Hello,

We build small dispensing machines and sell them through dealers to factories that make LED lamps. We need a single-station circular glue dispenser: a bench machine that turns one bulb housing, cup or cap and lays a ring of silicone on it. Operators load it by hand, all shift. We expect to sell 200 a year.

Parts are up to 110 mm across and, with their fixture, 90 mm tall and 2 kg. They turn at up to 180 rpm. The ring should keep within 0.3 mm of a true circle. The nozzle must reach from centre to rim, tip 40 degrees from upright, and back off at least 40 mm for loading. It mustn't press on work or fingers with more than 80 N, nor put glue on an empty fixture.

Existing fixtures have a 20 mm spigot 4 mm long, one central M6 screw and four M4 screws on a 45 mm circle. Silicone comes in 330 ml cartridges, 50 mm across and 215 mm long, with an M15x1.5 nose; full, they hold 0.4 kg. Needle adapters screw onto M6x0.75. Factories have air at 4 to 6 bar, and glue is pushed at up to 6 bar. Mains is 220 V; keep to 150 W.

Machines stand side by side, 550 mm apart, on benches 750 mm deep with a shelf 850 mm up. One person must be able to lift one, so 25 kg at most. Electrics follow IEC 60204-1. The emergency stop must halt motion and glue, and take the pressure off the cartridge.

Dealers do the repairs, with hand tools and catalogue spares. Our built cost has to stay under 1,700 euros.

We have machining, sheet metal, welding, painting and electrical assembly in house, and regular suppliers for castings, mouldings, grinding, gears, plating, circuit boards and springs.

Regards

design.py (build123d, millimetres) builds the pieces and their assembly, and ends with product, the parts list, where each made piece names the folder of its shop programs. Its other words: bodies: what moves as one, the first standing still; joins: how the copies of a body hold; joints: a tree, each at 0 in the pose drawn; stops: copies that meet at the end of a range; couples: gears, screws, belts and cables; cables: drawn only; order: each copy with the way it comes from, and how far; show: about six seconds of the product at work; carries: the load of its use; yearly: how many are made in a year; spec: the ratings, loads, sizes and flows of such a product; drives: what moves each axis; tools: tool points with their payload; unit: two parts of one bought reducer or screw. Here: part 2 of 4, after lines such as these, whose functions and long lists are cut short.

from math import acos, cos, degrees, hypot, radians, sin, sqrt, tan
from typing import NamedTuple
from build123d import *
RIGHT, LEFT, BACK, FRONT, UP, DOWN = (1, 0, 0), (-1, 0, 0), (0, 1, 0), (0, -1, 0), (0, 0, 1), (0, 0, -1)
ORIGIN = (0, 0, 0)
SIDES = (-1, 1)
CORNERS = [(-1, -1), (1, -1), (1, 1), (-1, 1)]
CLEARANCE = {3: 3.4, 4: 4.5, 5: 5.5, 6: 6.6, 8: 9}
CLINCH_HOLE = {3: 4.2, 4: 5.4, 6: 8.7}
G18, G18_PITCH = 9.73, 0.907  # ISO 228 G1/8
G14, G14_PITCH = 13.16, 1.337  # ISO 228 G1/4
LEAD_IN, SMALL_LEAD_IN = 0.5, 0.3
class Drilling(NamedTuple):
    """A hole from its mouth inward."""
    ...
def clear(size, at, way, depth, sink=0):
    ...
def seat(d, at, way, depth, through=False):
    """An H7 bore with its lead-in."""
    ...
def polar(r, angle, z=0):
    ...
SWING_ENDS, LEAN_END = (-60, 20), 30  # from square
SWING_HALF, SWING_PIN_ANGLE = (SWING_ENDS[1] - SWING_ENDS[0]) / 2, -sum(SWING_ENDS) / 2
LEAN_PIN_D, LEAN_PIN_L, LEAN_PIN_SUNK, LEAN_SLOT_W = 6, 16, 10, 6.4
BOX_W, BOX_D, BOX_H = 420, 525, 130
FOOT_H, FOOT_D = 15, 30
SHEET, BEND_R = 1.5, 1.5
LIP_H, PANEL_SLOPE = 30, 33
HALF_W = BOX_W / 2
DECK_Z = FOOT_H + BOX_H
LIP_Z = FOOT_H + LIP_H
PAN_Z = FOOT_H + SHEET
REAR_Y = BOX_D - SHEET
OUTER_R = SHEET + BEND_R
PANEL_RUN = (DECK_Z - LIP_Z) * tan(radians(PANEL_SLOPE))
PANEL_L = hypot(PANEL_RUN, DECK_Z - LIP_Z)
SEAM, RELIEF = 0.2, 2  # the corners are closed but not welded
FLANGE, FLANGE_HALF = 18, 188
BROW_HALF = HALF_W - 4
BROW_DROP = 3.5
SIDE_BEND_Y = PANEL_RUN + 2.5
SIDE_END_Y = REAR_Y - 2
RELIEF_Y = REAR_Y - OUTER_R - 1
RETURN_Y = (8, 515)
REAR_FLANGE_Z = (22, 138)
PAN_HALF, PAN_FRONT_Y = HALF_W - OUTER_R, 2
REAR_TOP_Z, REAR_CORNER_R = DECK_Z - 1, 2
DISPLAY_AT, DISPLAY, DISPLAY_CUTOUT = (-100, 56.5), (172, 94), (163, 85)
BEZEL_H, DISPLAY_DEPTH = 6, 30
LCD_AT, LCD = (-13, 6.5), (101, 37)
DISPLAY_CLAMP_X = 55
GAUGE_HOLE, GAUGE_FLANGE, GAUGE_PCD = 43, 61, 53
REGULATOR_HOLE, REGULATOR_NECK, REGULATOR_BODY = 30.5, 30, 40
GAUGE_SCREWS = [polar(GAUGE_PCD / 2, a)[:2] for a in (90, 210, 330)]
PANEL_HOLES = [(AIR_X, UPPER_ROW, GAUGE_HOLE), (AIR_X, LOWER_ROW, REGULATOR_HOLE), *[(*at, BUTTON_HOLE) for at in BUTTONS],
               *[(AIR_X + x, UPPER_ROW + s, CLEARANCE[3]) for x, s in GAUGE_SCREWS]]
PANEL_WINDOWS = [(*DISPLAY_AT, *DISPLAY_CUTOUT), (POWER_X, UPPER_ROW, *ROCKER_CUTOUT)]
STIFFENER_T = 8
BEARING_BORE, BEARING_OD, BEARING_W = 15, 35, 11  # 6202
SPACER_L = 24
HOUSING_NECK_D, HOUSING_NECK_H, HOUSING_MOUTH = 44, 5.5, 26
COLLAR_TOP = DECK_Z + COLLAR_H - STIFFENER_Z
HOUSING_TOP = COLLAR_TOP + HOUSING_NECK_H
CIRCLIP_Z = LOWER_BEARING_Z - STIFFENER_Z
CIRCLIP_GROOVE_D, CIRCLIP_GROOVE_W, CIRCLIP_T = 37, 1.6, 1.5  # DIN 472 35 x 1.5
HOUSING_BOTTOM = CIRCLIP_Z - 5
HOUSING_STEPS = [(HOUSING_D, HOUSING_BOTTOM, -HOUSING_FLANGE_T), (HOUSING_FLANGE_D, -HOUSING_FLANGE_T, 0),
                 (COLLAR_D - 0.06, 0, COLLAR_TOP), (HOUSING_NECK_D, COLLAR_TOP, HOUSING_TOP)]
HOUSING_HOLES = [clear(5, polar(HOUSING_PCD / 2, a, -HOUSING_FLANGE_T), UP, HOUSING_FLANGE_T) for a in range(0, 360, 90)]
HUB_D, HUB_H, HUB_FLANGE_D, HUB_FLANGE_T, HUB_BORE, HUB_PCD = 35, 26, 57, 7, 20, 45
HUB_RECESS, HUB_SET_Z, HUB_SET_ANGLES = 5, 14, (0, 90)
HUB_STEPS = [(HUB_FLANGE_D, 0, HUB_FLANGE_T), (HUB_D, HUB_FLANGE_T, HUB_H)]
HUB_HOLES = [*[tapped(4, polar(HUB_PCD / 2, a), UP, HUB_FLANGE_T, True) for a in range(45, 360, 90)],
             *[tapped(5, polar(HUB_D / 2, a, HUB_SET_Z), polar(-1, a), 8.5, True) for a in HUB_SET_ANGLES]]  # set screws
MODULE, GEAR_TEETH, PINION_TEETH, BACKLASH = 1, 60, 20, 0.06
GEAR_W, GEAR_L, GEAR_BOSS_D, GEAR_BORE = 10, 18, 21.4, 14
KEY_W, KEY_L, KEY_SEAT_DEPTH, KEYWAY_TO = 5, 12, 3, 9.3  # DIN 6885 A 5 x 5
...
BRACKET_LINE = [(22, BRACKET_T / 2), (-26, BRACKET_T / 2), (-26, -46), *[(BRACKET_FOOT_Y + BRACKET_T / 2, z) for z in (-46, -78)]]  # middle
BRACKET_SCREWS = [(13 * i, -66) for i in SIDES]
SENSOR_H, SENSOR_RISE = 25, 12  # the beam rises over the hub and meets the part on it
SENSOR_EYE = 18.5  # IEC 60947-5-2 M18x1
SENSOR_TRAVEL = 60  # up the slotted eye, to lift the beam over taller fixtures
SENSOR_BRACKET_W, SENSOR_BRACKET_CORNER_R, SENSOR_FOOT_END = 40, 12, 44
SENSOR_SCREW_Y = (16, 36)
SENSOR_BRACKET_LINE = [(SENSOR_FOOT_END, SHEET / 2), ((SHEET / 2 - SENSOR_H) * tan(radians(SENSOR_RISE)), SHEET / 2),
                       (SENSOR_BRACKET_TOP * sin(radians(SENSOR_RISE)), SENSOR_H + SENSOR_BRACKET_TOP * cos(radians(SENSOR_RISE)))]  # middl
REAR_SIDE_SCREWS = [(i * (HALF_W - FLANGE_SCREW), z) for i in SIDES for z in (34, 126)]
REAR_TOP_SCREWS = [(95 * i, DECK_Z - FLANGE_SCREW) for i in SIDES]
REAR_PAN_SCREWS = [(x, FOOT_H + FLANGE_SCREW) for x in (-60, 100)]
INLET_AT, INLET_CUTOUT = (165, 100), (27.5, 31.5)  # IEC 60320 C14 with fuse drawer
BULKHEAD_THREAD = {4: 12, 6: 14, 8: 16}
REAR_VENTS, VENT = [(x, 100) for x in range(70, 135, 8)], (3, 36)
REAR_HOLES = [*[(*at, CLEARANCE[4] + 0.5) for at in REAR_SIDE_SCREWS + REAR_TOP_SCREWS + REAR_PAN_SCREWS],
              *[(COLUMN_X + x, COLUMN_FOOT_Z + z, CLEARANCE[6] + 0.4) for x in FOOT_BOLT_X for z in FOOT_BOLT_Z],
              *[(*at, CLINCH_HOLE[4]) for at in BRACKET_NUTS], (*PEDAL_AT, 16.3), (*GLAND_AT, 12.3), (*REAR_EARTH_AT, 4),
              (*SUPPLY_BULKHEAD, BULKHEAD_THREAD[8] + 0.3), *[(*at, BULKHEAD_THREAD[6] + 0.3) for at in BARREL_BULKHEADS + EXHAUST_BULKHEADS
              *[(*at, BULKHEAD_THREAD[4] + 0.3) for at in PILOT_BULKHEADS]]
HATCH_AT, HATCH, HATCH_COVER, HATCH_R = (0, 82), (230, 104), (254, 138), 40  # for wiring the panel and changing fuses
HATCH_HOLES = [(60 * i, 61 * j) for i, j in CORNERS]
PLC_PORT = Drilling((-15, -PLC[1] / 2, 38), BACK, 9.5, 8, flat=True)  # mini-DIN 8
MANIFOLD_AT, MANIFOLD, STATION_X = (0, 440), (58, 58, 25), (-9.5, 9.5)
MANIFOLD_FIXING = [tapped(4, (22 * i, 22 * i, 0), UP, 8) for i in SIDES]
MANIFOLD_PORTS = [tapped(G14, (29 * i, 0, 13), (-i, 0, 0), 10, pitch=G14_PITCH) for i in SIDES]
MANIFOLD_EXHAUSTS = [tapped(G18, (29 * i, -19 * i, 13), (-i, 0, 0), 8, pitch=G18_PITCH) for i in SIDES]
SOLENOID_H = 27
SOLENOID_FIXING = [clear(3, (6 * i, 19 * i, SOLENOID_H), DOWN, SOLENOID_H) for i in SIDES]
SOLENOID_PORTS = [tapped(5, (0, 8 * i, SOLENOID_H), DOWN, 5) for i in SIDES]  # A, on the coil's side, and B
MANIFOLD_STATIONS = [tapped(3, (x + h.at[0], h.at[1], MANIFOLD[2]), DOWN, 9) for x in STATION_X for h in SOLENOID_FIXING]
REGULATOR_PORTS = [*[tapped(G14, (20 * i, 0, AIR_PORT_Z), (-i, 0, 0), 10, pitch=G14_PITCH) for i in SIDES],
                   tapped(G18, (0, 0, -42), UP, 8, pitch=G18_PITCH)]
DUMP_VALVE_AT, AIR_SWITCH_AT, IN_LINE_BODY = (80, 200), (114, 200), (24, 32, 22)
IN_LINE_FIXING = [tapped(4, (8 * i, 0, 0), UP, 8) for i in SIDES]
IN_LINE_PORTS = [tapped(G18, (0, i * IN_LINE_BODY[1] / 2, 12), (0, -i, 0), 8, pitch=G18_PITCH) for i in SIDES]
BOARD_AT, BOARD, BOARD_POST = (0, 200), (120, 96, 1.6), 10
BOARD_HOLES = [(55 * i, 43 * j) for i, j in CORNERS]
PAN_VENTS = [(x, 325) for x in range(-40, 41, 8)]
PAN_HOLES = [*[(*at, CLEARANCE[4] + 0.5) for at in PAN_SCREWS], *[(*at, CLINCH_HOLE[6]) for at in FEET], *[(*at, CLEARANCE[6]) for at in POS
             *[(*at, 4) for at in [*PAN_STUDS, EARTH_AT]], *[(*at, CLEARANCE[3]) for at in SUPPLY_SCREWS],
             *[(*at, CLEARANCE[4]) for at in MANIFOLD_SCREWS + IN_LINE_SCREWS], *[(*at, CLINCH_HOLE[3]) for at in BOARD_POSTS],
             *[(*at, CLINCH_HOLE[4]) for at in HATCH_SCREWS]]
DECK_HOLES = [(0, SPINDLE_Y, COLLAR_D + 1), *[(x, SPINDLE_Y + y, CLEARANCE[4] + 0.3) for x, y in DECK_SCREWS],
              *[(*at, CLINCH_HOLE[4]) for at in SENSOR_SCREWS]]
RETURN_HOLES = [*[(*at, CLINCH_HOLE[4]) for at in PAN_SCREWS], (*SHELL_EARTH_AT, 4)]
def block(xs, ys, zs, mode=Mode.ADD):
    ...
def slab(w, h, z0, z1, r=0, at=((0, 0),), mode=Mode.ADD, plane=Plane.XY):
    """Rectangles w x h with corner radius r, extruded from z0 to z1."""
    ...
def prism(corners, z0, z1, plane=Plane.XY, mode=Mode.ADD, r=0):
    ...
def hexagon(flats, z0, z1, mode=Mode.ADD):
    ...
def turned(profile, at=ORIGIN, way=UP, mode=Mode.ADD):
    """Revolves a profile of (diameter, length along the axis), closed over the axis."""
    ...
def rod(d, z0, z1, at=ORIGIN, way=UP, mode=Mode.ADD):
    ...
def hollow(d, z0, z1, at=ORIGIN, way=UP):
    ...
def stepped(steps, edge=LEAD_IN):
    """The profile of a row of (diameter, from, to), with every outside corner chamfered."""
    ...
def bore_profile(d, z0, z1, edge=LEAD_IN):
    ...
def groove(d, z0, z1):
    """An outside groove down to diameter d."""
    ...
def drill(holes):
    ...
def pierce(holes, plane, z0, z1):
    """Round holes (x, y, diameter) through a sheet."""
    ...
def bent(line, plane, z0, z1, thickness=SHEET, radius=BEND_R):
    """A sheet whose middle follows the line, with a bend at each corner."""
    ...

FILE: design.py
def cut_teeth(teeth, width):
    """Involute gaps of 20 degrees, with a tooth on +x."""
    pitch_r = MODULE * teeth / 2
    base_r, root_r, out_r = pitch_r * cos(radians(20)), pitch_r - 1.25 * MODULE, pitch_r + 1.2 * MODULE
    involute = lambda r: degrees(sqrt((r / base_r) ** 2 - 1) - acos(base_r / r))
    half_gap = lambda r: 90 / teeth + degrees(BACKLASH / 2 / pitch_r) + involute(max(r, base_r)) - involute(pitch_r)
    low_r = max(base_r, root_r + 0.3 * MODULE)
    flanks = [[polar(r, 180 / teeth + i * half_gap(r)) for r in (low_r, pitch_r, out_r)] for i in SIDES]
    roots = [polar(root_r, 180 / teeth + i * 0.6 * half_gap(root_r)) for i in SIDES]
    with BuildSketch() as gap:
        with BuildLine():
            ThreePointArc(*flanks[0])
            Line(flanks[0][2], flanks[1][2])
            ThreePointArc(*flanks[1])
            Polyline(flanks[0][0], *roots, flanks[1][0])
        make_face()
    with BuildSketch() as gaps:
        with PolarLocations(0, teeth):
            add(gap.sketch)
    extrude(gaps.sketch, width, dir=UP, mode=Mode.SUBTRACT)


PANEL_PLANE = Plane((0, 0, LIP_Z), RIGHT, (0, -cos(radians(PANEL_SLOPE)), sin(radians(PANEL_SLOPE))))


# ================================================================ made pieces: box
def side_front_y(z):
    """The sloping front edge of a side wall, one seam behind the panel."""
    return (z - LIP_Z) * tan(radians(PANEL_SLOPE)) + (SHEET + SEAM) / cos(radians(PANEL_SLOPE))


SIDE_KNEE_Z = LIP_Z - (SHEET + SEAM) * tan(radians(PANEL_SLOPE / 2))
SIDE_TOP_Z, SIDE_BOTTOM_Z = DECK_Z - OUTER_R - 1, PAN_Z + OUTER_R + 1


def make_shell():
    """Deck, panel, lip and both sides, folded from one blank."""
    mid = SHEET / 2
    knee = (mid, LIP_Z - mid * tan(radians(PANEL_SLOPE / 2)))
    brow = (PANEL_RUN + mid * tan(radians(45 - PANEL_SLOPE / 2)), DECK_Z - mid)
    under_brow = PANEL_PLANE.from_local_coords((0, PANEL_L - BROW_DROP, -mid))
    with BuildPart() as side:
        bent([(BROW_HALF, DECK_Z - mid), (HALF_W - mid, DECK_Z - mid), (HALF_W - mid, PAN_Z + mid), (HALF_W - FLANGE, PAN_Z + mid)], Plane.XZ, -BOX_D, 0)
        prism([(RETURN_Y[0], PAN_Z), (RETURN_Y[1], PAN_Z), (RETURN_Y[1], SIDE_BOTTOM_Z), (RELIEF_Y, SIDE_BOTTOM_Z),
               (RELIEF_Y, REAR_FLANGE_Z[1] + RELIEF), (SIDE_END_Y, REAR_FLANGE_Z[1] + RELIEF), (SIDE_END_Y, DECK_Z), (SIDE_BEND_Y, DECK_Z),
               (SIDE_BEND_Y, SIDE_TOP_Z), (side_front_y(SIDE_TOP_Z), SIDE_TOP_Z), (SHEET + SEAM, SIDE_KNEE_Z), (SHEET + SEAM, SIDE_BOTTOM_Z),
               (RETURN_Y[0], SIDE_BOTTOM_Z)], 0, BOX_W, Plane.YZ, Mode.INTERSECT)
        bent([(HALF_W - mid, RELIEF_Y), (HALF_W - mid, REAR_Y - mid), (HALF_W - FLANGE, REAR_Y - mid)], Plane.XY, *REAR_FLANGE_Z)
    with BuildPart() as shell:
        bent([(mid, FOOT_H), knee, (under_brow.Y, under_brow.Z)], Plane.YZ, -HALF_W, HALF_W)
        bent([(under_brow.Y, under_brow.Z), brow, (RELIEF_Y, DECK_Z - mid)], Plane.YZ, -BROW_HALF, BROW_HALF)
        bent([(RELIEF_Y, DECK_Z - mid), (REAR_Y - mid, DECK_Z - mid), (REAR_Y - mid, DECK_Z - FLANGE)], Plane.YZ, -FLANGE_HALF, FLANGE_HALF)
        for i in SIDES:
            block((i * (FLANGE_HALF + RELIEF), i * BROW_HALF), (RELIEF_Y, SIDE_END_Y), (DECK_Z - SHEET, DECK_Z))
        add(side.part)
        mirror(side.part, Plane.YZ)
        pierce(DECK_HOLES, Plane.XY, DECK_Z - SHEET, DECK_Z)
        pierce(RETURN_HOLES, Plane.XY, PAN_Z, PAN_Z + SHEET)
        pierce([(*at, CLINCH_HOLE[4]) for at in REAR_SIDE_SCREWS + REAR_TOP_SCREWS], Plane.XZ, -REAR_Y, SHEET - REAR_Y)
        pierce(PANEL_HOLES, PANEL_PLANE, -SHEET - 0.1, 0.1)
        for x, s, w, h in PANEL_WINDOWS:
            slab(w, h, -SHEET - 0.1, 0.1, at=[(x, s)], mode=Mode.SUBTRACT, plane=PANEL_PLANE)
    return shell.part


PAN_WING_Y = (PAN_FRONT_Y + OUTER_R + 1, RELIEF_Y)


def make_base_pan():
    mid = SHEET / 2
    with BuildPart() as pan:
        bent([(PAN_FRONT_Y + mid, FLANGE), (PAN_FRONT_Y + mid, mid), (REAR_Y - mid, mid), (REAR_Y - mid, FLANGE)], Plane.YZ, -FLANGE_HALF, FLANGE_HALF)
        block((-PAN_HALF, PAN_HALF), PAN_WING_Y, (0, SHEET))
        pierce(PAN_HOLES, Plane.XY, 0, SHEET)
        pierce([(x, z - FOOT_H, CLINCH_HOLE[4]) for x, z in REAR_PAN_SCREWS], Plane.XZ, -REAR_Y, SHEET - REAR_Y)
        slab(*VENT, 0, SHEET, 1, PAN_VENTS, Mode.SUBTRACT)
        slab(*HATCH, 0, SHEET, HATCH_R, [HATCH_AT], Mode.SUBTRACT)
    return pan.part


def make_hatch_cover():
    with BuildPart() as cover:
        slab(*HATCH_COVER, 0, SHEET, HATCH_R)
        pierce([(*at, CLEARANCE[4]) for at in HATCH_HOLES], Plane.XY, 0, SHEET)
    return cover.part


def make_rear_panel():
    with BuildPart() as panel:
        slab(BOX_W, REAR_TOP_Z - FOOT_H, 0, SHEET, REAR_CORNER_R, [(0, (REAR_TOP_Z + FOOT_H) / 2)])
        pierce(REAR_HOLES, Plane.XY, 0, SHEET)
        slab(*INLET_CUTOUT, 0, SHEET, 0, [INLET_AT], Mode.SUBTRACT)
        slab(*VENT, 0, SHEET, 1, REAR_VENTS, Mode.SUBTRACT)
    return panel.part


def make_air_bracket():
    with BuildPart() as bracket:
        bent(BRACKET_LINE, Plane.YZ, -BRACKET_W / 2, BRACKET_W / 2, BRACKET_T, BRACKET_R)
        fillet(bracket.edges().filter_by(Axis.Z).group_by(Axis.Y)[-1] + bracket.edges().filter_by(Axis.Y).group_by(Axis.Z)[0], BRACKET_CORNER_R)
        pierce([(0, 0, REGULATOR_HOLE)], Plane.XY, 0, BRACKET_T)
        pierce([(*at, CLEARANCE[4]) for at in BRACKET_SCREWS], Plane.XZ, -BRACKET_FOOT_Y - BRACKET_T, -BRACKET_FOOT_Y)
    return bracket.part


SENSOR_EYE_PLANE = Plane((0, 0, SENSOR_H), RIGHT, (0, cos(radians(SENSOR_RISE)), -sin(radians(SENSOR_RISE))))


def make_sensor_bracket():
    """An angle whose foot lies under the sensor and whose slotted eye is clamped between the sensor's nuts."""
    with BuildPart() as bracket:
        bent(SENSOR_BRACKET_LINE, Plane.YZ, -SENSOR_BRACKET_W / 2, SENSOR_BRACKET_W / 2)
        ends = bracket.faces().sort_by(Axis.Y)[-1].edges() + bracket.faces().sort_by(Axis.Z)[-1].edges()
        fillet(ends.filter_by(Axis.X, reverse=True), SENSOR_BRACKET_CORNER_R)
        with BuildSketch(SENSOR_EYE_PLANE.offset(-SHEET)) as slot:
            with Locations((0, -SENSOR_TRAVEL / 2)):
                SlotCenterToCenter(SENSOR_TRAVEL, SENSOR_EYE, rotation=90)
        extrude(slot.sketch, 2 * SHEET, dir=SENSOR_EYE_PLANE.z_dir, mode=Mode.SUBTRACT)
        pierce([(0, y, CLEARANCE[4]) for y in SENSOR_SCREW_Y], Plane.XY, 0, SHEET)
    return bracket.part


def make_stiffener():
    with BuildPart() as plate:
        prism(STIFFENER_OUTLINE, 0, STIFFENER_T, r=STIFFENER_R)
        drill([STIFFENER_BORE, *STIFFENER_FIXING, *STIFFENER_SINKS, *STIFFENER_SEATS, *STIFFENER_TAPPED])
    return plate.part


def make_post():
    with BuildPart() as post:
        block(*POST)
        block(POST[0], (-POST_PAD, 0), (0, POST_PAD_Z[0]), Mode.SUBTRACT)
        block(POST[0], (-POST_PAD, 0), (POST_PAD_Z[1], POST_H), Mode.SUBTRACT)
        drill(POST_HOLES)
    return post.part


# ================================================================ made pieces: spindle
def make_bearing_housing():
    with BuildPart() as housing:
        turned(stepped(HOUSING_STEPS))
        drill([seat(BEARING_OD, (0, 0, HOUSING_BOTTOM), UP, COLLAR_TOP - HOUSING_BOTTOM), *HOUSING_HOLES])
        hollow(HOUSING_MOUTH, COLLAR_TOP, HOUSING_TOP)
        hollow(CIRCLIP_GROOVE_D, CIRCLIP_Z - CIRCLIP_GROOVE_W, CIRCLIP_Z)
    return housing.part


def make_spindle_shaft():
    with BuildPart() as shaft:
        turned(stepped(SHAFT_STEPS))
        groove(*SHAFT_RELIEF)
        drill([SHAFT_HOLE])
        with BuildSketch(Plane.YZ.offset(GEAR_BORE / 2 - KEY_SEAT_DEPTH)):
            with Locations((0, KEY_Z)):
                SlotOverall(KEY_L, KEY_W, rotation=90)
        extrude(amount=KEY_SEAT_DEPTH, mode=Mode.SUBTRACT)
        for a in HUB_SET_ANGLES:
            slab(HUB_BORE, SHAFT_FLAT_W, SHAFT_FLAT, HUB_BORE, mode=Mode.SUBTRACT, plane=Plane((0, 0, SHAFT_COLLAR + HUB_SET_Z), polar(1, a + 90), polar(1, a)))
    return shaft.part


INNER_SPACER, OUTER_SPACER = (20, BEARING_BORE + 0.2), (BEARING_OD - 0.2, 30)


def sleeve(outside, bore, length, edge=0.3):
    with BuildPart() as tube:
        turned(stepped([(outside, 0, length)], edge))
        hollow(bore, 0, length)
    return tube.part


def make_inner_spacer():
    return sleeve(*INNER_SPACER, SPACER_L)


def make_outer_spacer():
    return sleeve(*OUTER_SPACER, SPACER_L)


def make_hub():
    with BuildPart() as hub:
        turned(stepped(HUB_STEPS))
        turned(bore_profile(HUB_BORE, 0, HUB_H), mode=Mode.SUBTRACT)
        drill(HUB_HOLES)
    return hub.part


def make_gear():
    with BuildPart() as gear:
        turned(stepped(GEAR_STEPS, 0.3))
        turned(bore_profile(GEAR_BORE, 0, GEAR_L, 0.3), mode=Mode.SUBTRACT)
        block((0, KEYWAY_TO), (-KEY_W / 2, KEY_W / 2), (0, GEAR_L), Mode.SUBTRACT)
        drill(GEAR_HOLES)
        cut_teeth(GEAR_TEETH, GEAR_W)
    return gear.part


def make_pinion():
    with BuildPart() as pinion:
        turned(stepped(PINION_STEPS, 0.3))
        turned(bore_profile(MOTOR_SHAFT, -PINION_HUB_L, PINION_W, 0.3), mode=Mode.SUBTRACT)
        drill(PINION_HOLES)
        cut_teeth(PINION_TEETH, PINION_W)
    return pinion.part


# ================================================================ made pieces: column and arm
def make_column_foot():
    """The column's cross pin swings in a sector underneath, which ends the swing and keeps the column in."""
    apex = -SWING_PIN_D / 2 / sin(radians(SWING_HALF))
    far_x, far_y, _ = polar(100, SWING_HALF)
    with BuildPart() as foot:
        block(*COLUMN_FOOT)
        drill(COLUMN_FOOT_HOLES)
        prism([(apex, 0), *[(apex + far_x, far_y * i) for i in SIDES]], 0, SWING_SECTOR_H, mode=Mode.SUBTRACT)
        block((COLUMN_FOOT[0][0], 0), (-SLIT / 2, SLIT / 2), COLUMN_FOOT[2], Mode.SUBTRACT)
    return foot.part


def make_column():
    with BuildPart() as column:
        turned(stepped(COLUMN_STEPS, 1))
        drill([*COLUMN_HOLES, *COLUMN_DOWELS])
        with BuildSketch(Plane.YZ.offset(-COLUMN_D / 2)):
            with Locations((0, sum(KEYWAY_Z) / 2)):
                SlotCenterToCenter(KEYWAY_Z[1] - KEYWAY_Z[0], KEYWAY_W, rotation=90)
        extrude(amount=KEYWAY_DEPTH, mode=Mode.SUBTRACT)
    return column.part


def drilled_block(sizes, holes):
    with BuildPart() as piece:
        block(*sizes)
        drill(holes)
    return piece.part


def make_motor_plate():
    with BuildPart() as plate:
        block(*MOTOR_PLATE)
        fillet(plate.edges().filter_by(Axis.Z), MOTOR_PLATE_R)
        drill(MOTOR_PLATE_HOLES)
    return plate.part


def make_motor_standoff():
    with BuildPart() as standoff:
        turned(stepped(STANDOFF_STEPS, SMALL_LEAD_IN))
        drill(STANDOFF_HOLES)
    return standoff.part


def make_top_plate():
    return drilled_block(TOP_PLATE, TOP_PLATE_HOLES)


def make_bearing_cap():
    return drilled_block(BEARING_CAP, BEARING_CAP_HOLES)


def key_window_and_slit():
    with BuildSketch(Plane.YZ.offset(CARRIAGE_BLOCK[0][0])) as window:
        with Locations((GUIDE_KEY_Y, 0)):
            SlotOverall(GUIDE_KEY_L, GUIDE_KEY_W, rotation=90)
    extrude(window.sketch, GUIDE_KEY_H, dir=RIGHT, mode=Mode.SUBTRACT)
    block((0, CARRIAGE_BLOCK[0][1]), (-SLIT / 2, SLIT / 2), CARRIAGE_BLOCK[2], Mode.SUBTRACT)


def make_carriage():
    with BuildPart() as carriage:
        block(*CARRIAGE_BLOCK)
        drill(CARRIAGE_HOLES)
        key_window_and_slit()
    return carriage.part


def make_carriage_bush():
    """Lines the carriage's bore and closes with its clamp; the guide key keeps it in place."""
    with BuildPart() as bush:
        turned(stepped([(BUSH_D, *CARRIAGE_BLOCK[2])], SMALL_LEAD_IN))
        turned(bore_profile(COLUMN_D, *CARRIAGE_BLOCK[2], SMALL_LEAD_IN), mode=Mode.SUBTRACT)
        key_window_and_slit()
    return bush.part


def make_gib():
    """Shifts on its screws to take the play out of the keyway; its round nose is the lower stop."""
    with BuildPart() as gib:
        block(*GIB_TONGUE)
        fillet(gib.edges().filter_by(Axis.X).group_by(Axis.Z)[0].sort_by(Axis.Y)[-1], GIB_NOSE_R)
        prism([*[(GIB_TONGUE[0][0], y) for y in GIB_TONGUE[1]], *GIB_BACK], *GIB_BLOCK[2])
        fillet(gib.edges().filter_by(Axis.Z).group_by(Axis.X)[1], GIB_THROAT_R)
        drill(GIB_FIXING)
    return gib.part


def make_arm():
    with BuildPart() as arm:
        turned(stepped([(ARM_D - ARM_PLAY, 0, ARM_L)], 1))
        block((-ARM_D, ARM_D), (ARM_FLAT, ARM_D), ARM_FLAT_Z, Mode.SUBTRACT)
        with BuildSketch(Plane.YZ.offset(ARM_D / 2)):
            with Locations((0, sum(ARM_KEYWAY_Z) / 2)):
                SlotCenterToCenter(ARM_KEYWAY_Z[1] - ARM_KEYWAY_Z[0], ARM_KEYWAY_W, rotation=90)
        extrude(amount=-ARM_KEYWAY_DEPTH, mode=Mode.SUBTRACT)
    return arm.part


def make_reach_collar():
    with BuildPart() as collar:
        prism(REACH_COLLAR, *REACH_COLLAR_X, Plane.YZ, r=REACH_COLLAR_R)
        drill(REACH_COLLAR_HOLES)
        with BuildSketch(Plane.YZ.offset(REACH_COLLAR_X[0])):
            with BuildLine(mode=Mode.PRIVATE):
                arc = CenterArc((0, 0), TILT_LOCK_R, TILT_SLOT_ENDS[0], TILT_SLOT_ENDS[1] - TILT_SLOT_ENDS[0])
            SlotArc(arc, TILT_SLOT_W)
        extrude(amount=REACH_COLLAR_X[1] - REACH_COLLAR_X[0], dir=RIGHT, mode=Mode.SUBTRACT)
    return collar.part


# ================================================================ made pieces: head
def make_head_clamp():
    with BuildPart() as clamp:
        block(*HEAD_CLAMP)
        drill(HEAD_CLAMP_HOLES)
        block(HEAD_CLAMP[0], (0, HEAD_CLAMP[1][1]), (-SLIT / 2, SLIT / 2), Mode.SUBTRACT)
    return clamp.part


def make_back_plate():
    with BuildPart() as plate:
        block(*BACK_PLATE)
        drill(BACK_PLATE_HOLES)
        with BuildSketch(Plane((0, BACK_PLATE[1][1], PIVOT_Z), DOWN, FRONT)):
            with BuildLine(mode=Mode.PRIVATE):
                arc = CenterArc((0, 0), LEAN_STOP_R, -LEAN_END, 2 * LEAN_END)
            SlotArc(arc, LEAN_SLOT_W)
        extrude(amount=LEAN_SLOT_DEPTH, dir=FRONT, mode=Mode.SUBTRACT)
    return plate.part


def make_slide_plate():
    return drilled_block(SLIDE_PLATE, SLIDE_PLATE_HOLES)

def make_slide_spacer():
    return drilled_block(SLIDE_SPACER, SLIDE_SPACER_HOLES)


def make_rod_lug():
    return drilled_block(ROD_LUG, ROD_LUG_HOLES)


def make_valve_body():
    with BuildPart() as body:
        block(*VALVE_BODY)
        chamfer(body.edges().filter_by(Axis.X).group_by(Axis.Y)[0], VALVE_BEVEL)
        rod(VALVE_PILOT_D - VALVE_PILOT_PLAY, VALVE_RIGHT, VALVE_PILOT_END, way=RIGHT)
        chamfer(body.edges().sort_by(Axis.X)[-1], SMALL_LEAD_IN)
        drill(VALVE_BODY_HOLES)
    return body.part


def make_outlet_block():
    with BuildPart() as outlet:
        block(*OUTLET_BLOCK)
        for end, (x, z) in zip(OUTLET_BLOCK[0], OUTLET_LEDGES):
            block((end, x), OUTLET_BLOCK[1], (z, 0), Mode.SUBTRACT)
        with BuildSketch(Plane.XY.offset(-VALVE_HALF)):
            with Locations((CHANNEL_X, 0)):
                SlotCenterToCenter(NOZZLE_X - OUTLET_X, CHANNEL_W)
        extrude(amount=-CHANNEL_DEPTH, mode=Mode.SUBTRACT)
        drill(OUTLET_BLOCK_HOLES)
    return outlet.part


def make_nozzle():
    with BuildPart() as nozzle:
        turned(stepped(NOZZLE_STEPS))
        for relief in NOZZLE_RELIEFS:
            groove(*relief)
        for i in SIDES:
            block((-NOZZLE_D, NOZZLE_D), (i * NOZZLE_FLATS / 2, i * NOZZLE_D), NOZZLE_STEPS[1][1:], Mode.SUBTRACT)
        hollow(OUTLET_D, -NOZZLE_L, NOZZLE_STEPS[-1][2])
    return nozzle.part


def make_valve_cap():
    """Its spigot holds the seat; whichever way it is bolted on, one of four cross holes faces the outlet."""
    with BuildPart() as cap:
        turned(stepped(VALVE_CAP_STEPS))
        hollow(CAP_ROOM_D, SEAT_X - CAP_ROOM_DEPTH, SEAT_X)
        drill(VALVE_CAP_HOLES)
    return cap.part


def make_valve_flange():
    with BuildPart() as flange:
        turned(stepped([(VALVE_FLANGE_D, VALVE_RIGHT, VALVE_FLANGE_END)]))
        drill([GLAND_PORT, VALVE_FLANGE_SEAT, *VALVE_FLANGE_HOLES])
    return flange.part


def make_coupling_guard():
    """Half a bored block; two of them carry the cylinder and keep fingers out of the coupling."""
    with BuildPart() as half:
        slab(GUARD_SIZE, GUARD_SIZE, 0, GUARD_L, 4)
        hollow(GUARD_BORE, 0, GUARD_L)
        pierce([(*at, CLEARANCE[4]) for at in ACTUATOR_SCREWS], Plane.XY, 0, GUARD_L)
        block((-GUARD_SIZE, GUARD_SLIT / 2), (-GUARD_SIZE, GUARD_SIZE), (0, GUARD_L), Mode.SUBTRACT)
    return half.part


def make_valve_seat():
    with BuildPart() as ring:
        rod(SEAT_D - SEAT_PLAY, 0, SEAT_T)
        groove(SEAT_REBATE_D, SEAT_T - FACE_SEAL_DEPTH, SEAT_T)
        turned(bore_profile(SEAT_BORE, 0, 2 * SEAT_T, SEAT_CONE), mode=Mode.SUBTRACT)
    return ring.part


def make_packing_ring():
    """Guides the stem and backs the O-rings, which do the sealing."""
    with BuildPart() as ring:
        rod(PACKING_D - PACKING_PLAY, 0, PACKING_T)
        hollow(STEM_D, 0, PACKING_T)
    return ring.part


def make_gland_nut():
    with BuildPart() as nut:
        turned(stepped(GLAND_STEPS, 0.3))
        with BuildSketch(Plane.XY.offset(VALVE_FLANGE_END)):
            Circle(GLAND_THREAD)
            RegularPolygon(GLAND_HEX / 2, 6, major_radius=False, mode=Mode.SUBTRACT)
        extrude(amount=GLAND_END - VALVE_FLANGE_END, mode=Mode.SUBTRACT)
        hollow(STEM_D + 0.2, GLAND_X, GLAND_END)
    return nut.part


def make_valve_stem():
    with BuildPart() as stem:
        turned(POPPET_PROFILE + SHANK_PROFILE)
    return stem.part


def make_neck():
    with BuildPart() as neck:
        turned(stepped(NECK_STEPS))
        for relief in NECK_RELIEFS:
            groove(*relief)
        with BuildSketch(Plane.XY.offset(NECK_COLLAR_Z[0])):
            Circle(NECK_COLLAR_D)
            RegularPolygon(NECK_FLATS / 2, 6, major_radius=False, mode=Mode.SUBTRACT)
        extrude(amount=NECK_COLLAR_Z[1] - NECK_COLLAR_Z[0], mode=Mode.SUBTRACT)
        drill([NECK_SOCKET])
        hollow(NECK_BORE, NECK_TAIL, NECK_TOP)
    return neck.part


def barrel_cap(ports):
    """A fluted screw cap, closed at z = 0."""
    with BuildPart() as cap:
        turned(stepped([(CAP_D, 0, CAP_H)], CAP_EDGE))
        hollow(BARREL_D, CAP_FLOOR, CAP_H)
        hollow(*CAP_RELIEF)
        with BuildSketch():
            with PolarLocations((CAP_D + FLUTE_D) / 2 - FLUTE_DEPTH, FLUTES):
                Circle(FLUTE_D / 2)
        extrude(amount=CAP_H, mode=Mode.SUBTRACT)
        drill(ports)
    return cap.part


def make_bottom_cap():
    return barrel_cap([BOTTOM_CAP_PORT, BOTTOM_CAP_SEAT])


def make_top_cap():
    return barrel_cap(TOP_CAP_PORTS)


def make_barrel_tube():
    return sleeve(BARREL_D, BARREL_BORE, BARREL_L, 1)


def make_cap_gasket():
    with BuildPart() as gasket:
        rod(GASKET_D, 0, GASKET_T)
        hollow(GASKET_BORE, 0, GASKET_T)
    return gasket.part


def make_interface_board():
    with BuildPart() as board:
        slab(*BOARD[:2], 0, BOARD[2])
        pierce([(*at, 3.2) for at in BOARD_HOLES], Plane.XY, 0, BOARD[2])
    return board.part


# ================================================================ standard parts
SOCKET_HEAD = {3: (5.5, 2.5), 4: (7, 3), 5: (8.5, 4), 6: (10, 5), 8: (13, 6)}  # ISO 4762: head, key
BUTTON_HEAD = {3: (5.7, 1.65, 2), 4: (7.6, 2.2, 2.5), 6: (10.5, 3.3, 4)}  # ISO 7380: head, height, key
CLINCH_BODY = {4: (7.9, 2), 6: (11, 4)}


def make_cap_screw(size, length):
    head, key = SOCKET_HEAD[size]
    with BuildPart() as screw:
        turned(stepped([(size, -length, 0), (head, 0, size)], size / 10))
        hexagon(key, size * 0.45, size, Mode.SUBTRACT)
    return screw.part


def make_button_screw(size, length):
    head, height, key = BUTTON_HEAD[size]
    with BuildPart() as screw:
        turned([(size, -length), (size, 0), (head, 0), (head, height * 0.2), (head * 0.8, height * 0.65), (head * 0.5, height)])
        hexagon(key, height * 0.4, height, Mode.SUBTRACT)
    return screw.part


def make_set_screw(size, length):
    with BuildPart() as screw:
        turned(stepped([(size, -length, 0)], size / 10))
        hexagon(size / 2, -length * 0.4, 0, Mode.SUBTRACT)
    return screw.part


def make_dog_screw():
    with BuildPart() as screw:
        turned(stepped([(DOG_D, 0, DOG_L), (6, DOG_L, DOG_SCREW_L)], SMALL_LEAD_IN))
        hexagon(3, DOG_SCREW_L - 3.5, DOG_SCREW_L, Mode.SUBTRACT)
    return screw.part


def make_nut(size, flats, height):
    with BuildPart() as nut:
        hexagon(flats, 0, height)
        turned(stepped([(flats * 1.17, 0, height)], min(flats * 0.09, height / 3)), mode=Mode.INTERSECT)
        hollow(size, 0, height)
    return nut.part


def make_lock_nut(size, flats, height, overall):
    with BuildPart() as nut:
        hexagon(flats, 0, height)
        turned([(0.94 * flats, height), (0.8 * flats, overall)])
        hollow(size, 0, overall)
    return nut.part


def make_ring(outside, bore, height):
    with BuildPart() as ring:
        rod(outside, 0, height)
        hollow(bore, 0, height)
    return ring.part


def make_pin(d, length):
    with BuildPart() as pin:
        turned(stepped([(d, 0, length)], 0.1))
    return pin.part


def make_clinch_nut(size):
    body, height = CLINCH_BODY[size]
    with BuildPart() as nut:
        turned([(CLINCH_HOLE[size], -0.9), (CLINCH_HOLE[size], 0), (body, 0), (body, height)])
        hollow(size, -0.9, height)
    return nut.part


def make_o_ring(bore, cord):
    with BuildPart() as ring:
        Torus((bore + cord) / 2, cord / 2)
    return ring.part


def make_circlip():
    with BuildPart() as clip:
        rod(CIRCLIP_GROOVE_D, -CIRCLIP_T, 0)
        hollow(31, -CIRCLIP_T, 0)
        block((0, 20), (-3, 3), (-CIRCLIP_T, 0), Mode.SUBTRACT)
    return clip.part


def make_key(width, height, length):
    with BuildPart() as key:
        with BuildSketch(Plane.YZ):
            SlotOverall(length, width, rotation=90)
        extrude(amount=height)
    return key.part


def clip_eye(bore):
    return (0, bore / 2 + CLIP_TAB, bore / 2 + 1)


def make_p_clip(bore):
    with BuildPart() as clip:
        rod(bore + 2, -CLIP_W / 2, CLIP_W / 2, clip_eye(bore), RIGHT)
        block((-CLIP_W / 2, CLIP_W / 2), (-4.5, clip_eye(bore)[1]), (0, 2))
        hollow(bore, -CLIP_W / 2, CLIP_W / 2, clip_eye(bore), RIGHT)
        hollow(CLEARANCE[4], 0, 2)
    return clip.part


def make_rubber_foot():
    with BuildPart() as foot:
        turned([(FOOT_D - 6, -FOOT_H), (FOOT_D, 0)])
        drill([clear(6, (0, 0, -FOOT_H), UP, FOOT_H, 9)._replace(sink_d=13)])
    return foot.part


def make_ring_lug():
    with BuildPart() as lug:
        rod(8, 0, 0.8)
        block((0, 8), (-2, 2), (0, 0.8))
        block((7, 14), (-2, 2), (0, 4))
        hollow(4.3, 0, 0.8)
    return lug.part


EARTH_TAB_L = 28


def make_earth_tab():
    with BuildPart() as tab:
        rod(8, 0, 0.8)
        block((0, 10), (-3.15, 3.15), (0, 0.8))
        block((9, EARTH_TAB_L), (-4, 4), (0, 4))
        hollow(4.3, 0, 0.8)
    return tab.part


# ================================================================ bought units: drives and guides
def make_motor():
    with BuildPart() as motor:
        slab(MOTOR_SIZE, MOTOR_SIZE, -MOTOR_L, 0, 4)
        slab(20, 20, -MOTOR_L, -MOTOR_FLANGE_T, 4, [(i * MOTOR_SIZE / 2, j * MOTOR_SIZE / 2) for i, j in CORNERS], Mode.SUBTRACT)
        rod(MOTOR_PILOT - 0.05, 0, 1.6)
        block((-MOTOR_SIZE / 2 - 6, 0), (-8, 8), (2 - MOTOR_L, 12 - MOTOR_L))
        pierce([(i * MOTOR_BOLTS / 2, j * MOTOR_BOLTS / 2, 5) for i, j in CORNERS], Plane.XY, -MOTOR_FLANGE_T, 0)
        turned([(MOTOR_SHAFT + 0.04, -53), (MOTOR_SHAFT + 0.04, -44.1), (36, -44.1), (36, -11.9), (MOTOR_SHAFT + 0.04, -11.9), (MOTOR_SHAFT + 0.04, 2)], mode=Mode.SUBTRACT)
    return motor.part


def make_motor_rotor():
    with BuildPart() as rotor:
        turned(stepped([(MOTOR_SHAFT - 0.02, -52, -44), (35.5, -44, -12), (MOTOR_SHAFT - 0.02, -12, 21)]))
        block((MOTOR_SHAFT / 2 - 0.5, MOTOR_SHAFT), (-4, 4), (3, 21), Mode.SUBTRACT)
    return rotor.part


def make_home_switch():
    with BuildPart() as switch:
        turned(stepped([(6, -HOME_L, 5 - HOME_L), (8, 5 - HOME_L, 0)]))
    return switch.part


SCREW_TOP = WHEEL_Z + WHEEL_HUB_H + 9 - TOP_PLATE_Z
WHEEL_FLAT = 4


def make_lead_screw():
    """Rolled Tr16x4, with a journal, an M10 end and a flat for the handwheel; z = 0 on its shoulder."""
    end, run_out = SCREW_END_Z - TOP_PLATE_Z, -BEARING_CAP_T
    flank = (SCREW_D + 0.4 - SCREW_ROOT) / 2 * tan(radians(15))
    with BuildPart() as one_turn:
        with BuildLine() as path:
            Helix(SCREW_LEAD, SCREW_LEAD, SCREW_D / 2)
        with BuildSketch(Plane.XZ):
            Polygon((SCREW_ROOT / 2, -0.67), (SCREW_D / 2 + 0.2, -0.67 - flank), (SCREW_D / 2 + 0.2, 0.67 + flank), (SCREW_ROOT / 2, 0.67), align=None)
        sweep(path=path.line, is_frenet=True)
    with BuildPart() as screw:
        turned(stepped([(SCREW_D, end, run_out), (13.5, run_out, 0), (10, 0, SCREW_TOP)]))
        block((WHEEL_FLAT, 6), (-6, 6), (WHEEL_Z - TOP_PLATE_Z - 1, SCREW_TOP), Mode.SUBTRACT)
        with Locations(*[Pos(0, 0, z) * Rot(0, 0, 45) for z in range(end - SCREW_LEAD, run_out - 5, SCREW_LEAD)]):
            add(one_turn.part, mode=Mode.SUBTRACT, clean=False)
    return screw.part


def make_lead_nut():
    with BuildPart() as nut:
        block(*NUT_BLOCK)
        fillet(nut.edges().filter_by(Axis.Z).group_by(Axis.X)[0], NUT_R)
        drill([Drilling((0, 0, CARRIAGE_HALF), DOWN, SCREW_D + 0.1, 2 * CARRIAGE_HALF, True, lead=LEAD_IN), *NUT_FIXING])
    return nut.part


def make_handwheel():
    rim_r = (WHEEL_D - WHEEL_RIM) / 2
    with BuildPart() as wheel:
        turned(stepped([(WHEEL_HUB_D, 0, WHEEL_HUB_H)], 1.5))
        with BuildSketch(Plane(ORIGIN, polar(1, 60), polar(1, -30))):
            with Locations((rim_r, WHEEL_RIM_Z)):
                RectangleRounded(WHEEL_RIM, WHEEL_RIM, 7)
        revolve()
        for a in (0, 120, 240):
            prism([(12, 8), (rim_r, WHEEL_RIM_Z - 5), (rim_r, WHEEL_RIM_Z + 3), (12, 18)], -6, 6, Plane(ORIGIN, polar(1, a), polar(1, a - 90)))
        rod(17, WHEEL_RIM_Z - 9, HANDLE_Z, (HANDLE_R, 0, 0))
        hollow(6, HANDLE_Z - 11, HANDLE_Z, (HANDLE_R, 0, 0))
        hollow(10.1, 0, WHEEL_HUB_H)
        block((WHEEL_FLAT + 0.05, 6), (-5, 5), (0, WHEEL_HUB_H))
    return wheel.part


def make_handle():
    with BuildPart() as handle:
        turned([(6, -9), (6, 0), (15.5, 0), (16.5, 16), (19, 30), (19, HANDLE_L - 2), (16, HANDLE_L)])
        hollow(9, HANDLE_L - 2, HANDLE_L)
    return handle.part


def make_rail():
    with BuildPart() as rail:
        block((-RAIL_W / 2, RAIL_W / 2), (-RAIL_H, 0), (-RAIL_L / 2, RAIL_L / 2))
        for i in SIDES:
            block((i * (RAIL_W / 2 - 1), i * RAIL_W), (-6.5, -4.5), (-RAIL_L, RAIL_L), Mode.SUBTRACT)
        drill(RAIL_FIXING)
    return rail.part


def make_runner():
    ends = (-22.7, 22.7)
    with BuildPart() as runner:
        block((-13.5, 13.5), (-RUNNER_H, -3), ends)
        block((-RAIL_W / 2 - 0.03, RAIL_W / 2 + 0.03), (-RAIL_H - 0.3, 0), ends, Mode.SUBTRACT)
        for i in SIDES:
            block((i * (RAIL_W / 2 - 0.97), i * 7), (-6.47, -4.53), ends)
        drill(RUNNER_HOLES)
    return runner.part


def make_lift_cylinder():
    bore_ends = (LIFT_PISTON_Z[1], LIFT_PISTON_Z[0] - LIFT_STROKE)
    with BuildPart() as cylinder:
        block(*LIFT_BODY)
        chamfer(cylinder.edges().filter_by(Axis.Z), 0.5)
        hollow(LIFT_BORE, *bore_ends)
        hollow(LIFT_ROD + 0.05, LIFT_BODY[2][0], 0)
        drill([*LIFT_PORTS, *LIFT_FIXING[::2]])
        for port, end in zip(LIFT_PORT_Z, bore_ends):
            hollow(2, port, end, (6.5, 0, 0))
            hollow(2, 6, 10, (0, 0, port), RIGHT)
    return cylinder.part


LIFT_THREAD_Z = (LUG_Z - 11, LUG_Z + 9)


def make_lift_rod():
    with BuildPart() as piston:
        turned(stepped([(5, *LIFT_THREAD_Z), (LIFT_ROD, LIFT_THREAD_Z[1], LIFT_PISTON_Z[0]), (LIFT_BORE - 0.06, *LIFT_PISTON_Z)], 0.3))
    return piston.part


ACTUATOR_PISTON, ACTUATOR_ROD_END = (18, 22), -6 - SEATING_RESERVE


def make_valve_cylinder():
    half = ACTUATOR_SIZE / 2
    with BuildPart() as cylinder:
        slab(ACTUATOR_SIZE, ACTUATOR_SIZE, 0, ACTUATOR_L, 4)
        prism([(-half, -10), (-ACTUATOR_BOSS, -7), (-ACTUATOR_BOSS, 7), (-half, 10)], 0, ACTUATOR_L)
        slab(2.5, 5, 0, ACTUATOR_L, 0, [(5 * i, half * j) for i, j in CORNERS], Mode.SUBTRACT)
        slab(5, 2.5, 0, ACTUATOR_L, 0, [(half, 5 * i) for i in SIDES], Mode.SUBTRACT)
        hollow(ACTUATOR_BORE, ACTUATOR_PISTON[0] - VALVE_STROKE, ACTUATOR_PISTON[1] + SEATING_RESERVE)
        hollow(ACTUATOR_BORE - 6, 7, 24)
        hollow(ACTUATOR_ROD + 0.05, 0, 7)
        drill([*ACTUATOR_FIXING, *ACTUATOR_PORTS, *[Drilling(h.at, h.way, 1.5, 16) for h in ACTUATOR_PORTS]])
    return cylinder.part


def make_valve_piston():
    with BuildPart() as piston:
        turned(stepped([(ACTUATOR_ROD, ACTUATOR_ROD_END, ACTUATOR_PISTON[0]), (ACTUATOR_BORE - 0.06, *ACTUATOR_PISTON)]))
        hollow(5, ACTUATOR_ROD_END, ACTUATOR_ROD_END + 10)
    return piston.part


def make_floating_joint():
    with BuildPart() as joint:
        hexagon(14, 4, COUPLING_L)
        turned(stepped([(16, 4, COUPLING_L)], 1.2), mode=Mode.INTERSECT)
        rod(10, 0, 4)
        rod(5, COUPLING_L, COUPLING_L + 16)
        hollow(5, 0, 9)
    return joint.part


def make_cartridge():
    with BuildPart() as cartridge:
        turned([(15, -15), (15, 0), (CARTRIDGE_D, 0), (CARTRIDGE_D, CARTRIDGE_L)])
        turned([(10, -15), (10, 2), (CARTRIDGE_BORE, 2), (CARTRIDGE_BORE, CARTRIDGE_L)], mode=Mode.SUBTRACT)
    return cartridge.part


def make_plunger():
    with BuildPart() as plunger:
        rod(CARTRIDGE_BORE, 0, 20)
        hollow(CARTRIDGE_BORE - 2.4, 1.5, 20)
    return plunger.part


# ================================================================ bought units: air
STUD_L = {5: 3.5, G18: 6, G14: 8}
STUD_FLATS = {5: 8, G18: 13, G14: 16}
ELBOW_H, ELBOW_L, STRAIGHT_L, BULKHEAD_L = 16, 21, 13, 16
THROTTLE_H, THROTTLE_L = 7, 20


def collet(tube, end, at, way):
    """The release ring and the tube's socket of a push-in fitting."""
    turned([(tube + 2, end - 3), (tube + 2, end - 1.2), (tube + 5.5, end - 1.2), (tube + 5.5, end)], at, way)
    hollow(tube, end - 8, end, at, way)


def make_straight_fitting(thread, tube):
    with BuildPart() as fitting:
        rod(thread, -STUD_L[thread], 0)
        hexagon(max(STUD_FLATS[thread], tube + 5.5), 0, 5)
        rod(tube + 5, 5, STRAIGHT_L - 3)
        collet(tube, STRAIGHT_L, ORIGIN, UP)
        hollow(tube - 1.5, -STUD_L[thread], STRAIGHT_L)
    return fitting.part


def make_elbow(thread, tube):
    corner = (0, 0, ELBOW_H)
    with BuildPart() as elbow:
        rod(thread, -STUD_L[thread], 0)
        hexagon(STUD_FLATS[thread], 0, 6)
        turned(stepped([(tube + 4, 5, ELBOW_H + tube / 2 + 4)], 1))
        turned(stepped([(tube + 6, -3, ELBOW_L - 3)], 1), corner, RIGHT)
        collet(tube, ELBOW_L, corner, RIGHT)
        hollow(tube - 2, -STUD_L[thread], ELBOW_H + tube / 2)
        hollow(tube - 2.5, 0, ELBOW_L, corner, RIGHT)
    return elbow.part


def make_throttle():
    """A banjo throttle or pressure reducer with its lock nut and knob."""
    corner = (0, 0, THROTTLE_H)
    with BuildPart() as throttle:
        turned(stepped([(5, -STUD_L[5], 0), (10, 0, 12.5), (7.5, 12.5, 16), (3, 16, 22), (5.5, 22, 26)], 0.3))
        hexagon(7, 17, 19)
        turned([(7, 0), (7, 7), (9.5, 8), (9.5, THROTTLE_L - 3)], corner, RIGHT)
        collet(4, THROTTLE_L, corner, RIGHT)
        hollow(2.5, -STUD_L[5], THROTTLE_H + 2)
        hollow(2, 0, THROTTLE_L, corner, RIGHT)
    return throttle.part


def make_bulkhead(tube):
    with BuildPart() as union:
        rod(BULKHEAD_THREAD[tube], 3 - BULKHEAD_L, BULKHEAD_L - 3)
        hexagon(BULKHEAD_THREAD[tube] + 3, 0, 4)
        for way in (UP, DOWN):
            collet(tube, BULKHEAD_L, ORIGIN, way)
        hollow(tube - 1.5, -BULKHEAD_L, BULKHEAD_L)
    return union.part


EXHAUST_SOCKET_L, TEE_L, TEE_BRANCH_H = 10, 18, 7


def make_exhaust_bulkhead():
    with BuildPart() as union:
        rod(BULKHEAD_THREAD[6], 3 - BULKHEAD_L, 0)
        hexagon(BULKHEAD_THREAD[6] + 3, 0, EXHAUST_SOCKET_L)
        collet(6, BULKHEAD_L, ORIGIN, DOWN)
        turned([(4.5, -BULKHEAD_L), (4.5, 2), (G18, 2), (G18, EXHAUST_SOCKET_L)], mode=Mode.SUBTRACT)
    return union.part


def make_gauge_tee():
    """Goes between the air unit and its gauge; the branch swivels."""
    corner = (0, 0, TEE_BRANCH_H)
    with BuildPart() as tee:
        turned([(G18, -STUD_L[G18]), (G18, 0), (13.5, 0), (13.5, TEE_L)])
        hexagon(14, TEE_L - 5, TEE_L)
        rod(10, 0, ELBOW_L - 3, corner, RIGHT)
        collet(6, ELBOW_L, corner, RIGHT)
        turned([(5, -STUD_L[G18]), (5, TEE_L - 7.5), (G18, TEE_L - 7.5), (G18, TEE_L)], mode=Mode.SUBTRACT)
        hollow(3.5, 0, ELBOW_L, corner, RIGHT)
    return tee.part


def make_port_plug():
    with BuildPart() as plug:
        turned(stepped([(G14, -STUD_L[G14], 0), (17, 0, 3)]))
        hexagon(6, -2, 3, Mode.SUBTRACT)
    return plug.part


def make_gauge_fitting():
    with BuildPart() as fitting:
        hexagon(13, -7, 5)
        rod(9, 5, STRAIGHT_L - 3)
        collet(4, STRAIGHT_L, ORIGIN, UP)
        turned([(G18, -7), (G18, 1.5), (2.5, 1.5), (2.5, STRAIGHT_L)], mode=Mode.SUBTRACT)
    return fitting.part


def make_silencer():
    with BuildPart() as silencer:
        turned([(G18, -STUD_L[G18]), (G18, 3), (7, 15)])
        hexagon(12, 0, 3)
    return silencer.part


def make_relief_valve():
    with BuildPart() as valve:
        turned([(G18, -STUD_L[G18]), (G18, 6), (10, 6), (10, 22), (2.5, 22), (2.5, 30)])
        hexagon(14, 0, 7)
        with Locations(Pos(0, 4.5, 29) * Rot(0, 75, 0)):
            Torus(4.5, 0.6)
        hollow(4, -STUD_L[G18], 10)
    return valve.part


def make_relief_cap():
    with BuildPart() as cap:
        turned([(16, 7), (16, 15), (13, 16), (12.5, 23), (11, 24)])
        turned([(10, 7), (10, 22), (2.5, 22), (2.5, 24)], mode=Mode.SUBTRACT)
    return cap.part


def make_coupler():
    with BuildPart() as coupler:
        hexagon(14, 0, 13)
        turned(stepped([(12, 13, 19), (9, 19, 23), (11, 23, 27), (10, 27, COUPLER_L)]))
        turned([(8, 0), (8, 12), (6, 12), (6, COUPLER_L)], mode=Mode.SUBTRACT)
    return coupler.part


def regulator_head():
    """Body, threaded neck and fluted knob of a 2000-series regulator; z = 0 on the shoulder."""
    slab(REGULATOR_BODY, REGULATOR_BODY, -36, 0, 6)
    turned([(REGULATOR_NECK, 0), (REGULATOR_NECK, 11), (24, 11), (24, 13), (29, 13), (27, 39), (24, 41)])
    hollow(18, 40.5, 41)
    for a in range(0, 360, 30):
        hollow(3, 17, 42, polar(14.6, a + 15))


def make_regulator():
    with BuildPart() as regulator:
        regulator_head()
        rod(30, -42, -36)
        drill(REGULATOR_PORTS)
        hollow(6, -20, 20, (0, 0, AIR_PORT_Z), RIGHT)
        hollow(3, -42, AIR_PORT_Z)
    return regulator.part


def make_air_unit():
    """Filter-regulator with its gauge port to the rear, and the lubricator beside it."""
    oiler = (-AIR_UNIT_PITCH, 0, 0)
    bowl = [(7, -104), (7, -94), (20, -92), (32, -82), (34, -44), (38, -44), (38, -36)]
    with BuildPart() as unit:
        regulator_head()
        turned(bowl)
        block((-AIR_UNIT_PITCH, 0), (-14, 14), (-33, -12))
        slab(REGULATOR_BODY, REGULATOR_BODY, -36, -10, 6, [oiler[:2]])
        turned(bowl[2:], oiler)
        rod(20, -10, -7, oiler)
        hollow(10, -14, -7, oiler)
        rod(9, -10, -3, (-AIR_UNIT_PITCH - 12, 12, 0))
        drill([*AIR_UNIT_PORTS, AIR_GAUGE_PORT])
        hollow(6, -AIR_UNIT_PITCH - 20, 20, (0, 0, AIR_PORT_Z), RIGHT)
        hollow(3, 0, 20, (0, 0, AIR_PORT_Z), BACK)
    return unit.part


def make_supply_gauge():
    with BuildPart() as gauge:
        turned([(G18, -STUD_L[G18]), (G18, 0), (14, 0), (14, 4), (40, 6), (42, 24), (38, 26)])
        hollow(2.5, -STUD_L[G18], 4)
    return gauge.part


def make_sight_dome():
    with BuildPart() as dome:
        turned([(10, -6), (10, 0), (14, 0), (13, 13), (9, 15), (9, 19), (7, 20)])
    return dome.part


def make_ring_nut():
    with BuildPart() as nut:
        turned(stepped([(40, 0, 7)], 1))
        hollow(REGULATOR_NECK, 0, 7)
        for a in range(0, 360, 30):
            hollow(4, 0, 7, polar(21, a + 15))
    return nut.part


def make_manifold():
    with BuildPart() as manifold:
        slab(*MANIFOLD[:2], 0, MANIFOLD[2])
        drill([*MANIFOLD_FIXING, *MANIFOLD_PORTS, *MANIFOLD_EXHAUSTS, *MANIFOLD_STATIONS])
        hollow(8, -29, 29, (0, 0, 13), RIGHT)
        for x in STATION_X:
            hollow(4, 13, MANIFOLD[2], (x, 0, 0))
    return manifold.part


def make_solenoid_valve():
    with BuildPart() as valve:
        block((-9, 9), (-28, 34), (0, SOLENOID_H))
        block((-8.5, 8.5), (-64, -28), (2, SOLENOID_H - 1))
        block((-8, 8), (-60, -42), (SOLENOID_H - 1, SOLENOID_H + 17))
        drill([*SOLENOID_FIXING, *SOLENOID_PORTS])
        hollow(4, 0, 10)
    return valve.part


IN_LINE_H = 52
IN_LINE_LEAD = (0, 30, 42)  # where the cable leaves the plug


def in_line_body():
    """A ported block that stands on the pan, with a plug on the back of what it carries."""
    slab(*IN_LINE_BODY[:2], 0, IN_LINE_BODY[2])
    block((-8, 8), (0, IN_LINE_LEAD[1]), (IN_LINE_LEAD[2] - 8, IN_LINE_LEAD[2] + 8))
    drill([*IN_LINE_FIXING, *IN_LINE_PORTS])
    hollow(3, 0, IN_LINE_BODY[1], IN_LINE_PORTS[0].at, BACK)


def make_dump_valve():
    """Without power it shuts the feed and vents the barrel through the top of its coil."""
    with BuildPart() as valve:
        slab(22, 28, IN_LINE_BODY[2], IN_LINE_H, 3)
        rod(14, IN_LINE_H, IN_LINE_H + 6)
        hollow(2, IN_LINE_BODY[2], IN_LINE_H + 6)
        in_line_body()
    return valve.part


def make_pressure_switch():
    with BuildPart() as switch:
        turned(stepped([(22, IN_LINE_BODY[2], IN_LINE_H), (8, IN_LINE_H, IN_LINE_H + 4)]))
        in_line_body()
    return switch.part


DIAL_Z, DIAL_D, GLASS_Z = 2, 39, 5.2


def make_gauge():
    with BuildPart() as gauge:
        turned([(G18, -36), (G18, -27), (14, -27), (14, -21), (GAUGE_HOLE - 1, -21), (GAUGE_HOLE - 1, 0), (GAUGE_FLANGE, 0),
                (GAUGE_FLANGE, 1), (GAUGE_FLANGE - 1, 1.5), (46, 1.5), (44, 6), (42, 7)])
        turned([(DIAL_D, DIAL_Z - 0.6), (DIAL_D, DIAL_Z), (DIAL_D - 1, DIAL_Z), (DIAL_D - 1, GLASS_Z), (DIAL_D, GLASS_Z), (DIAL_D, GLASS_Z + 1),
                (DIAL_D - 1, GLASS_Z + 1), (DIAL_D - 1, 7)], mode=Mode.SUBTRACT)
        turned([(1.2, 0), (1.2, DIAL_Z + 1.6), (2.4, DIAL_Z + 1.6), (2.4, DIAL_Z + 2)])
        hollow(2.5, -36, -22)
        pierce([(*at, CLEARANCE[3]) for at in GAUGE_SCREWS], Plane.XY, 0, 2)
    return gauge.part


def make_dial():
    with BuildPart() as dial:
        rod(DIAL_D, -0.6, 0)
        hollow(2.5, -0.6, 0)
        with BuildSketch():
            with PolarLocations(16.5, 21, -45, 270, endpoint=True):
                Rectangle(2.5, 0.4)
            with PolarLocations(15.5, 6, -45, 270, endpoint=True):
                Rectangle(4.5, 0.7)
        extrude(amount=-0.3, mode=Mode.SUBTRACT)
    return dial.part


def make_pointer():
    with BuildPart() as pointer:
        rod(4, 0, 1.6)
        prism([(-7, -1.2), (16, -0.3), (16, 0.3), (-7, 1.2)], 0.8, 1.3)
        hollow(1.2, 0, 1.6)
    return pointer.part


# ================================================================ bought units: electrics
DISPLAY_CASE = (DISPLAY_CUTOUT[0] - 0.6, DISPLAY_CUTOUT[1] - 0.6)
CLAMP_SLOT_Z = (-16, -10)
BUTTON_TAIL, ROCKER_TAIL, INLET_TAIL = -42, -27, -28
SERIAL_AT, SERIAL_Z, SERIAL_SHELL, SERIAL_HOOD_L, PLC_PLUG_L = (-40, 20), -DISPLAY_DEPTH - 8, (17, 8, 6), 45, 35  # D-sub 9 and mini-DIN 8
PLUG_GRIP = 0.04  # of the sprung shells in their sockets

def make_display():
    with BuildPart() as display:
        slab(*DISPLAY, 0, BEZEL_H, 3)
        chamfer(display.edges().group_by(Axis.Z)[-1], 1.5)
        slab(DISPLAY[0] - 8, DISPLAY[1] - 8, BEZEL_H - 0.5, BEZEL_H, 2, mode=Mode.SUBTRACT)
        slab(*LCD, BEZEL_H - 2.5, BEZEL_H, 0, [LCD_AT], Mode.SUBTRACT)
        slab(*DISPLAY_CASE, -DISPLAY_DEPTH, 0)
        slab(8, 6, *CLAMP_SLOT_Z, 0, [(i * DISPLAY_CLAMP_X, j * DISPLAY_CASE[1] / 2) for i, j in CORNERS], Mode.SUBTRACT)
        slab(31, 12, SERIAL_Z, -DISPLAY_DEPTH, 2, [SERIAL_AT])
        slab(*SERIAL_SHELL[:2], SERIAL_Z, SERIAL_Z + SERIAL_SHELL[2], 2, [SERIAL_AT], Mode.SUBTRACT)
        slab(16, 9, -DISPLAY_DEPTH - 8, -DISPLAY_DEPTH, 0, [(10, 20)])  # 24 V plug
    return display.part


def make_display_plug():
    with BuildPart() as plug:
        slab(*(size + PLUG_GRIP for size in SERIAL_SHELL[:2]), -SERIAL_SHELL[2], 0, 2)
        half = [(15.5, 0), (15.5, 22), (6, 36), (6, SERIAL_HOOD_L)]
        prism(half + [(-x, z) for x, z in reversed(half)], -7.5, 7.5, Plane.XZ)
    return plug.part


def make_plc_plug():
    with BuildPart() as plug:
        turned([(PLC_PORT.d + PLUG_GRIP, -PLC_PORT.depth), (PLC_PORT.d + PLUG_GRIP, 0), (13, 0), (13, 22), (8, PLC_PLUG_L)])
    return plug.part


def make_screen():
    with BuildPart() as screen:
        slab(*LCD, BEZEL_H - 2.5, BEZEL_H - 0.8, 0, [LCD_AT])
    return screen.part


def make_keycap(size):
    with BuildPart() as key:
        slab(*size, 0, 1, 1.5)
    return key.part


def make_display_clamp():
    """Hooks into the case; its screw bears on the back of the panel."""
    with BuildPart() as clamp:
        block((-4, 4), (-3, 9), CLAMP_SLOT_Z)
        hollow(3, *CLAMP_SLOT_Z, (0, 5, 0))
    return clamp.part


def button_barrel(rows):
    """Each row of two tabs is one contact."""
    rod(22, -16, 0)
    slab(15, 15, BUTTON_TAIL + 7, -16, 2)
    slab(0.8, 4.8, BUTTON_TAIL, BUTTON_TAIL + 7, 0, [(4 * i, 4 * j) for i in SIDES for j in rows])


def make_push_button(rows):
    with BuildPart() as button:
        button_barrel(rows)
        turned([(29, 0), (29, 4), (28, 4.5), (29, 5), (29, 10), (27.5, 11.5)])
        hollow(25, 6, 11.5)
    return button.part


def make_button_cap():
    with BuildPart() as cap:
        turned(stepped([(24.6, 6, 12.5)], 0.8))
    return cap.part


def make_stop_button():
    with BuildPart() as button:
        button_barrel(SIDES)
        turned([(29, 0), (29, 9), (26, 11)])
    return button.part


def make_mushroom():
    with BuildPart() as head:
        turned([(20, 11), (20, 17), (40, 19), (40, 27), (0, 29)])
        fillet(head.edges().filter_by(GeomType.CIRCLE).sort_by(Axis.Z)[-1], 3)
    return head.part
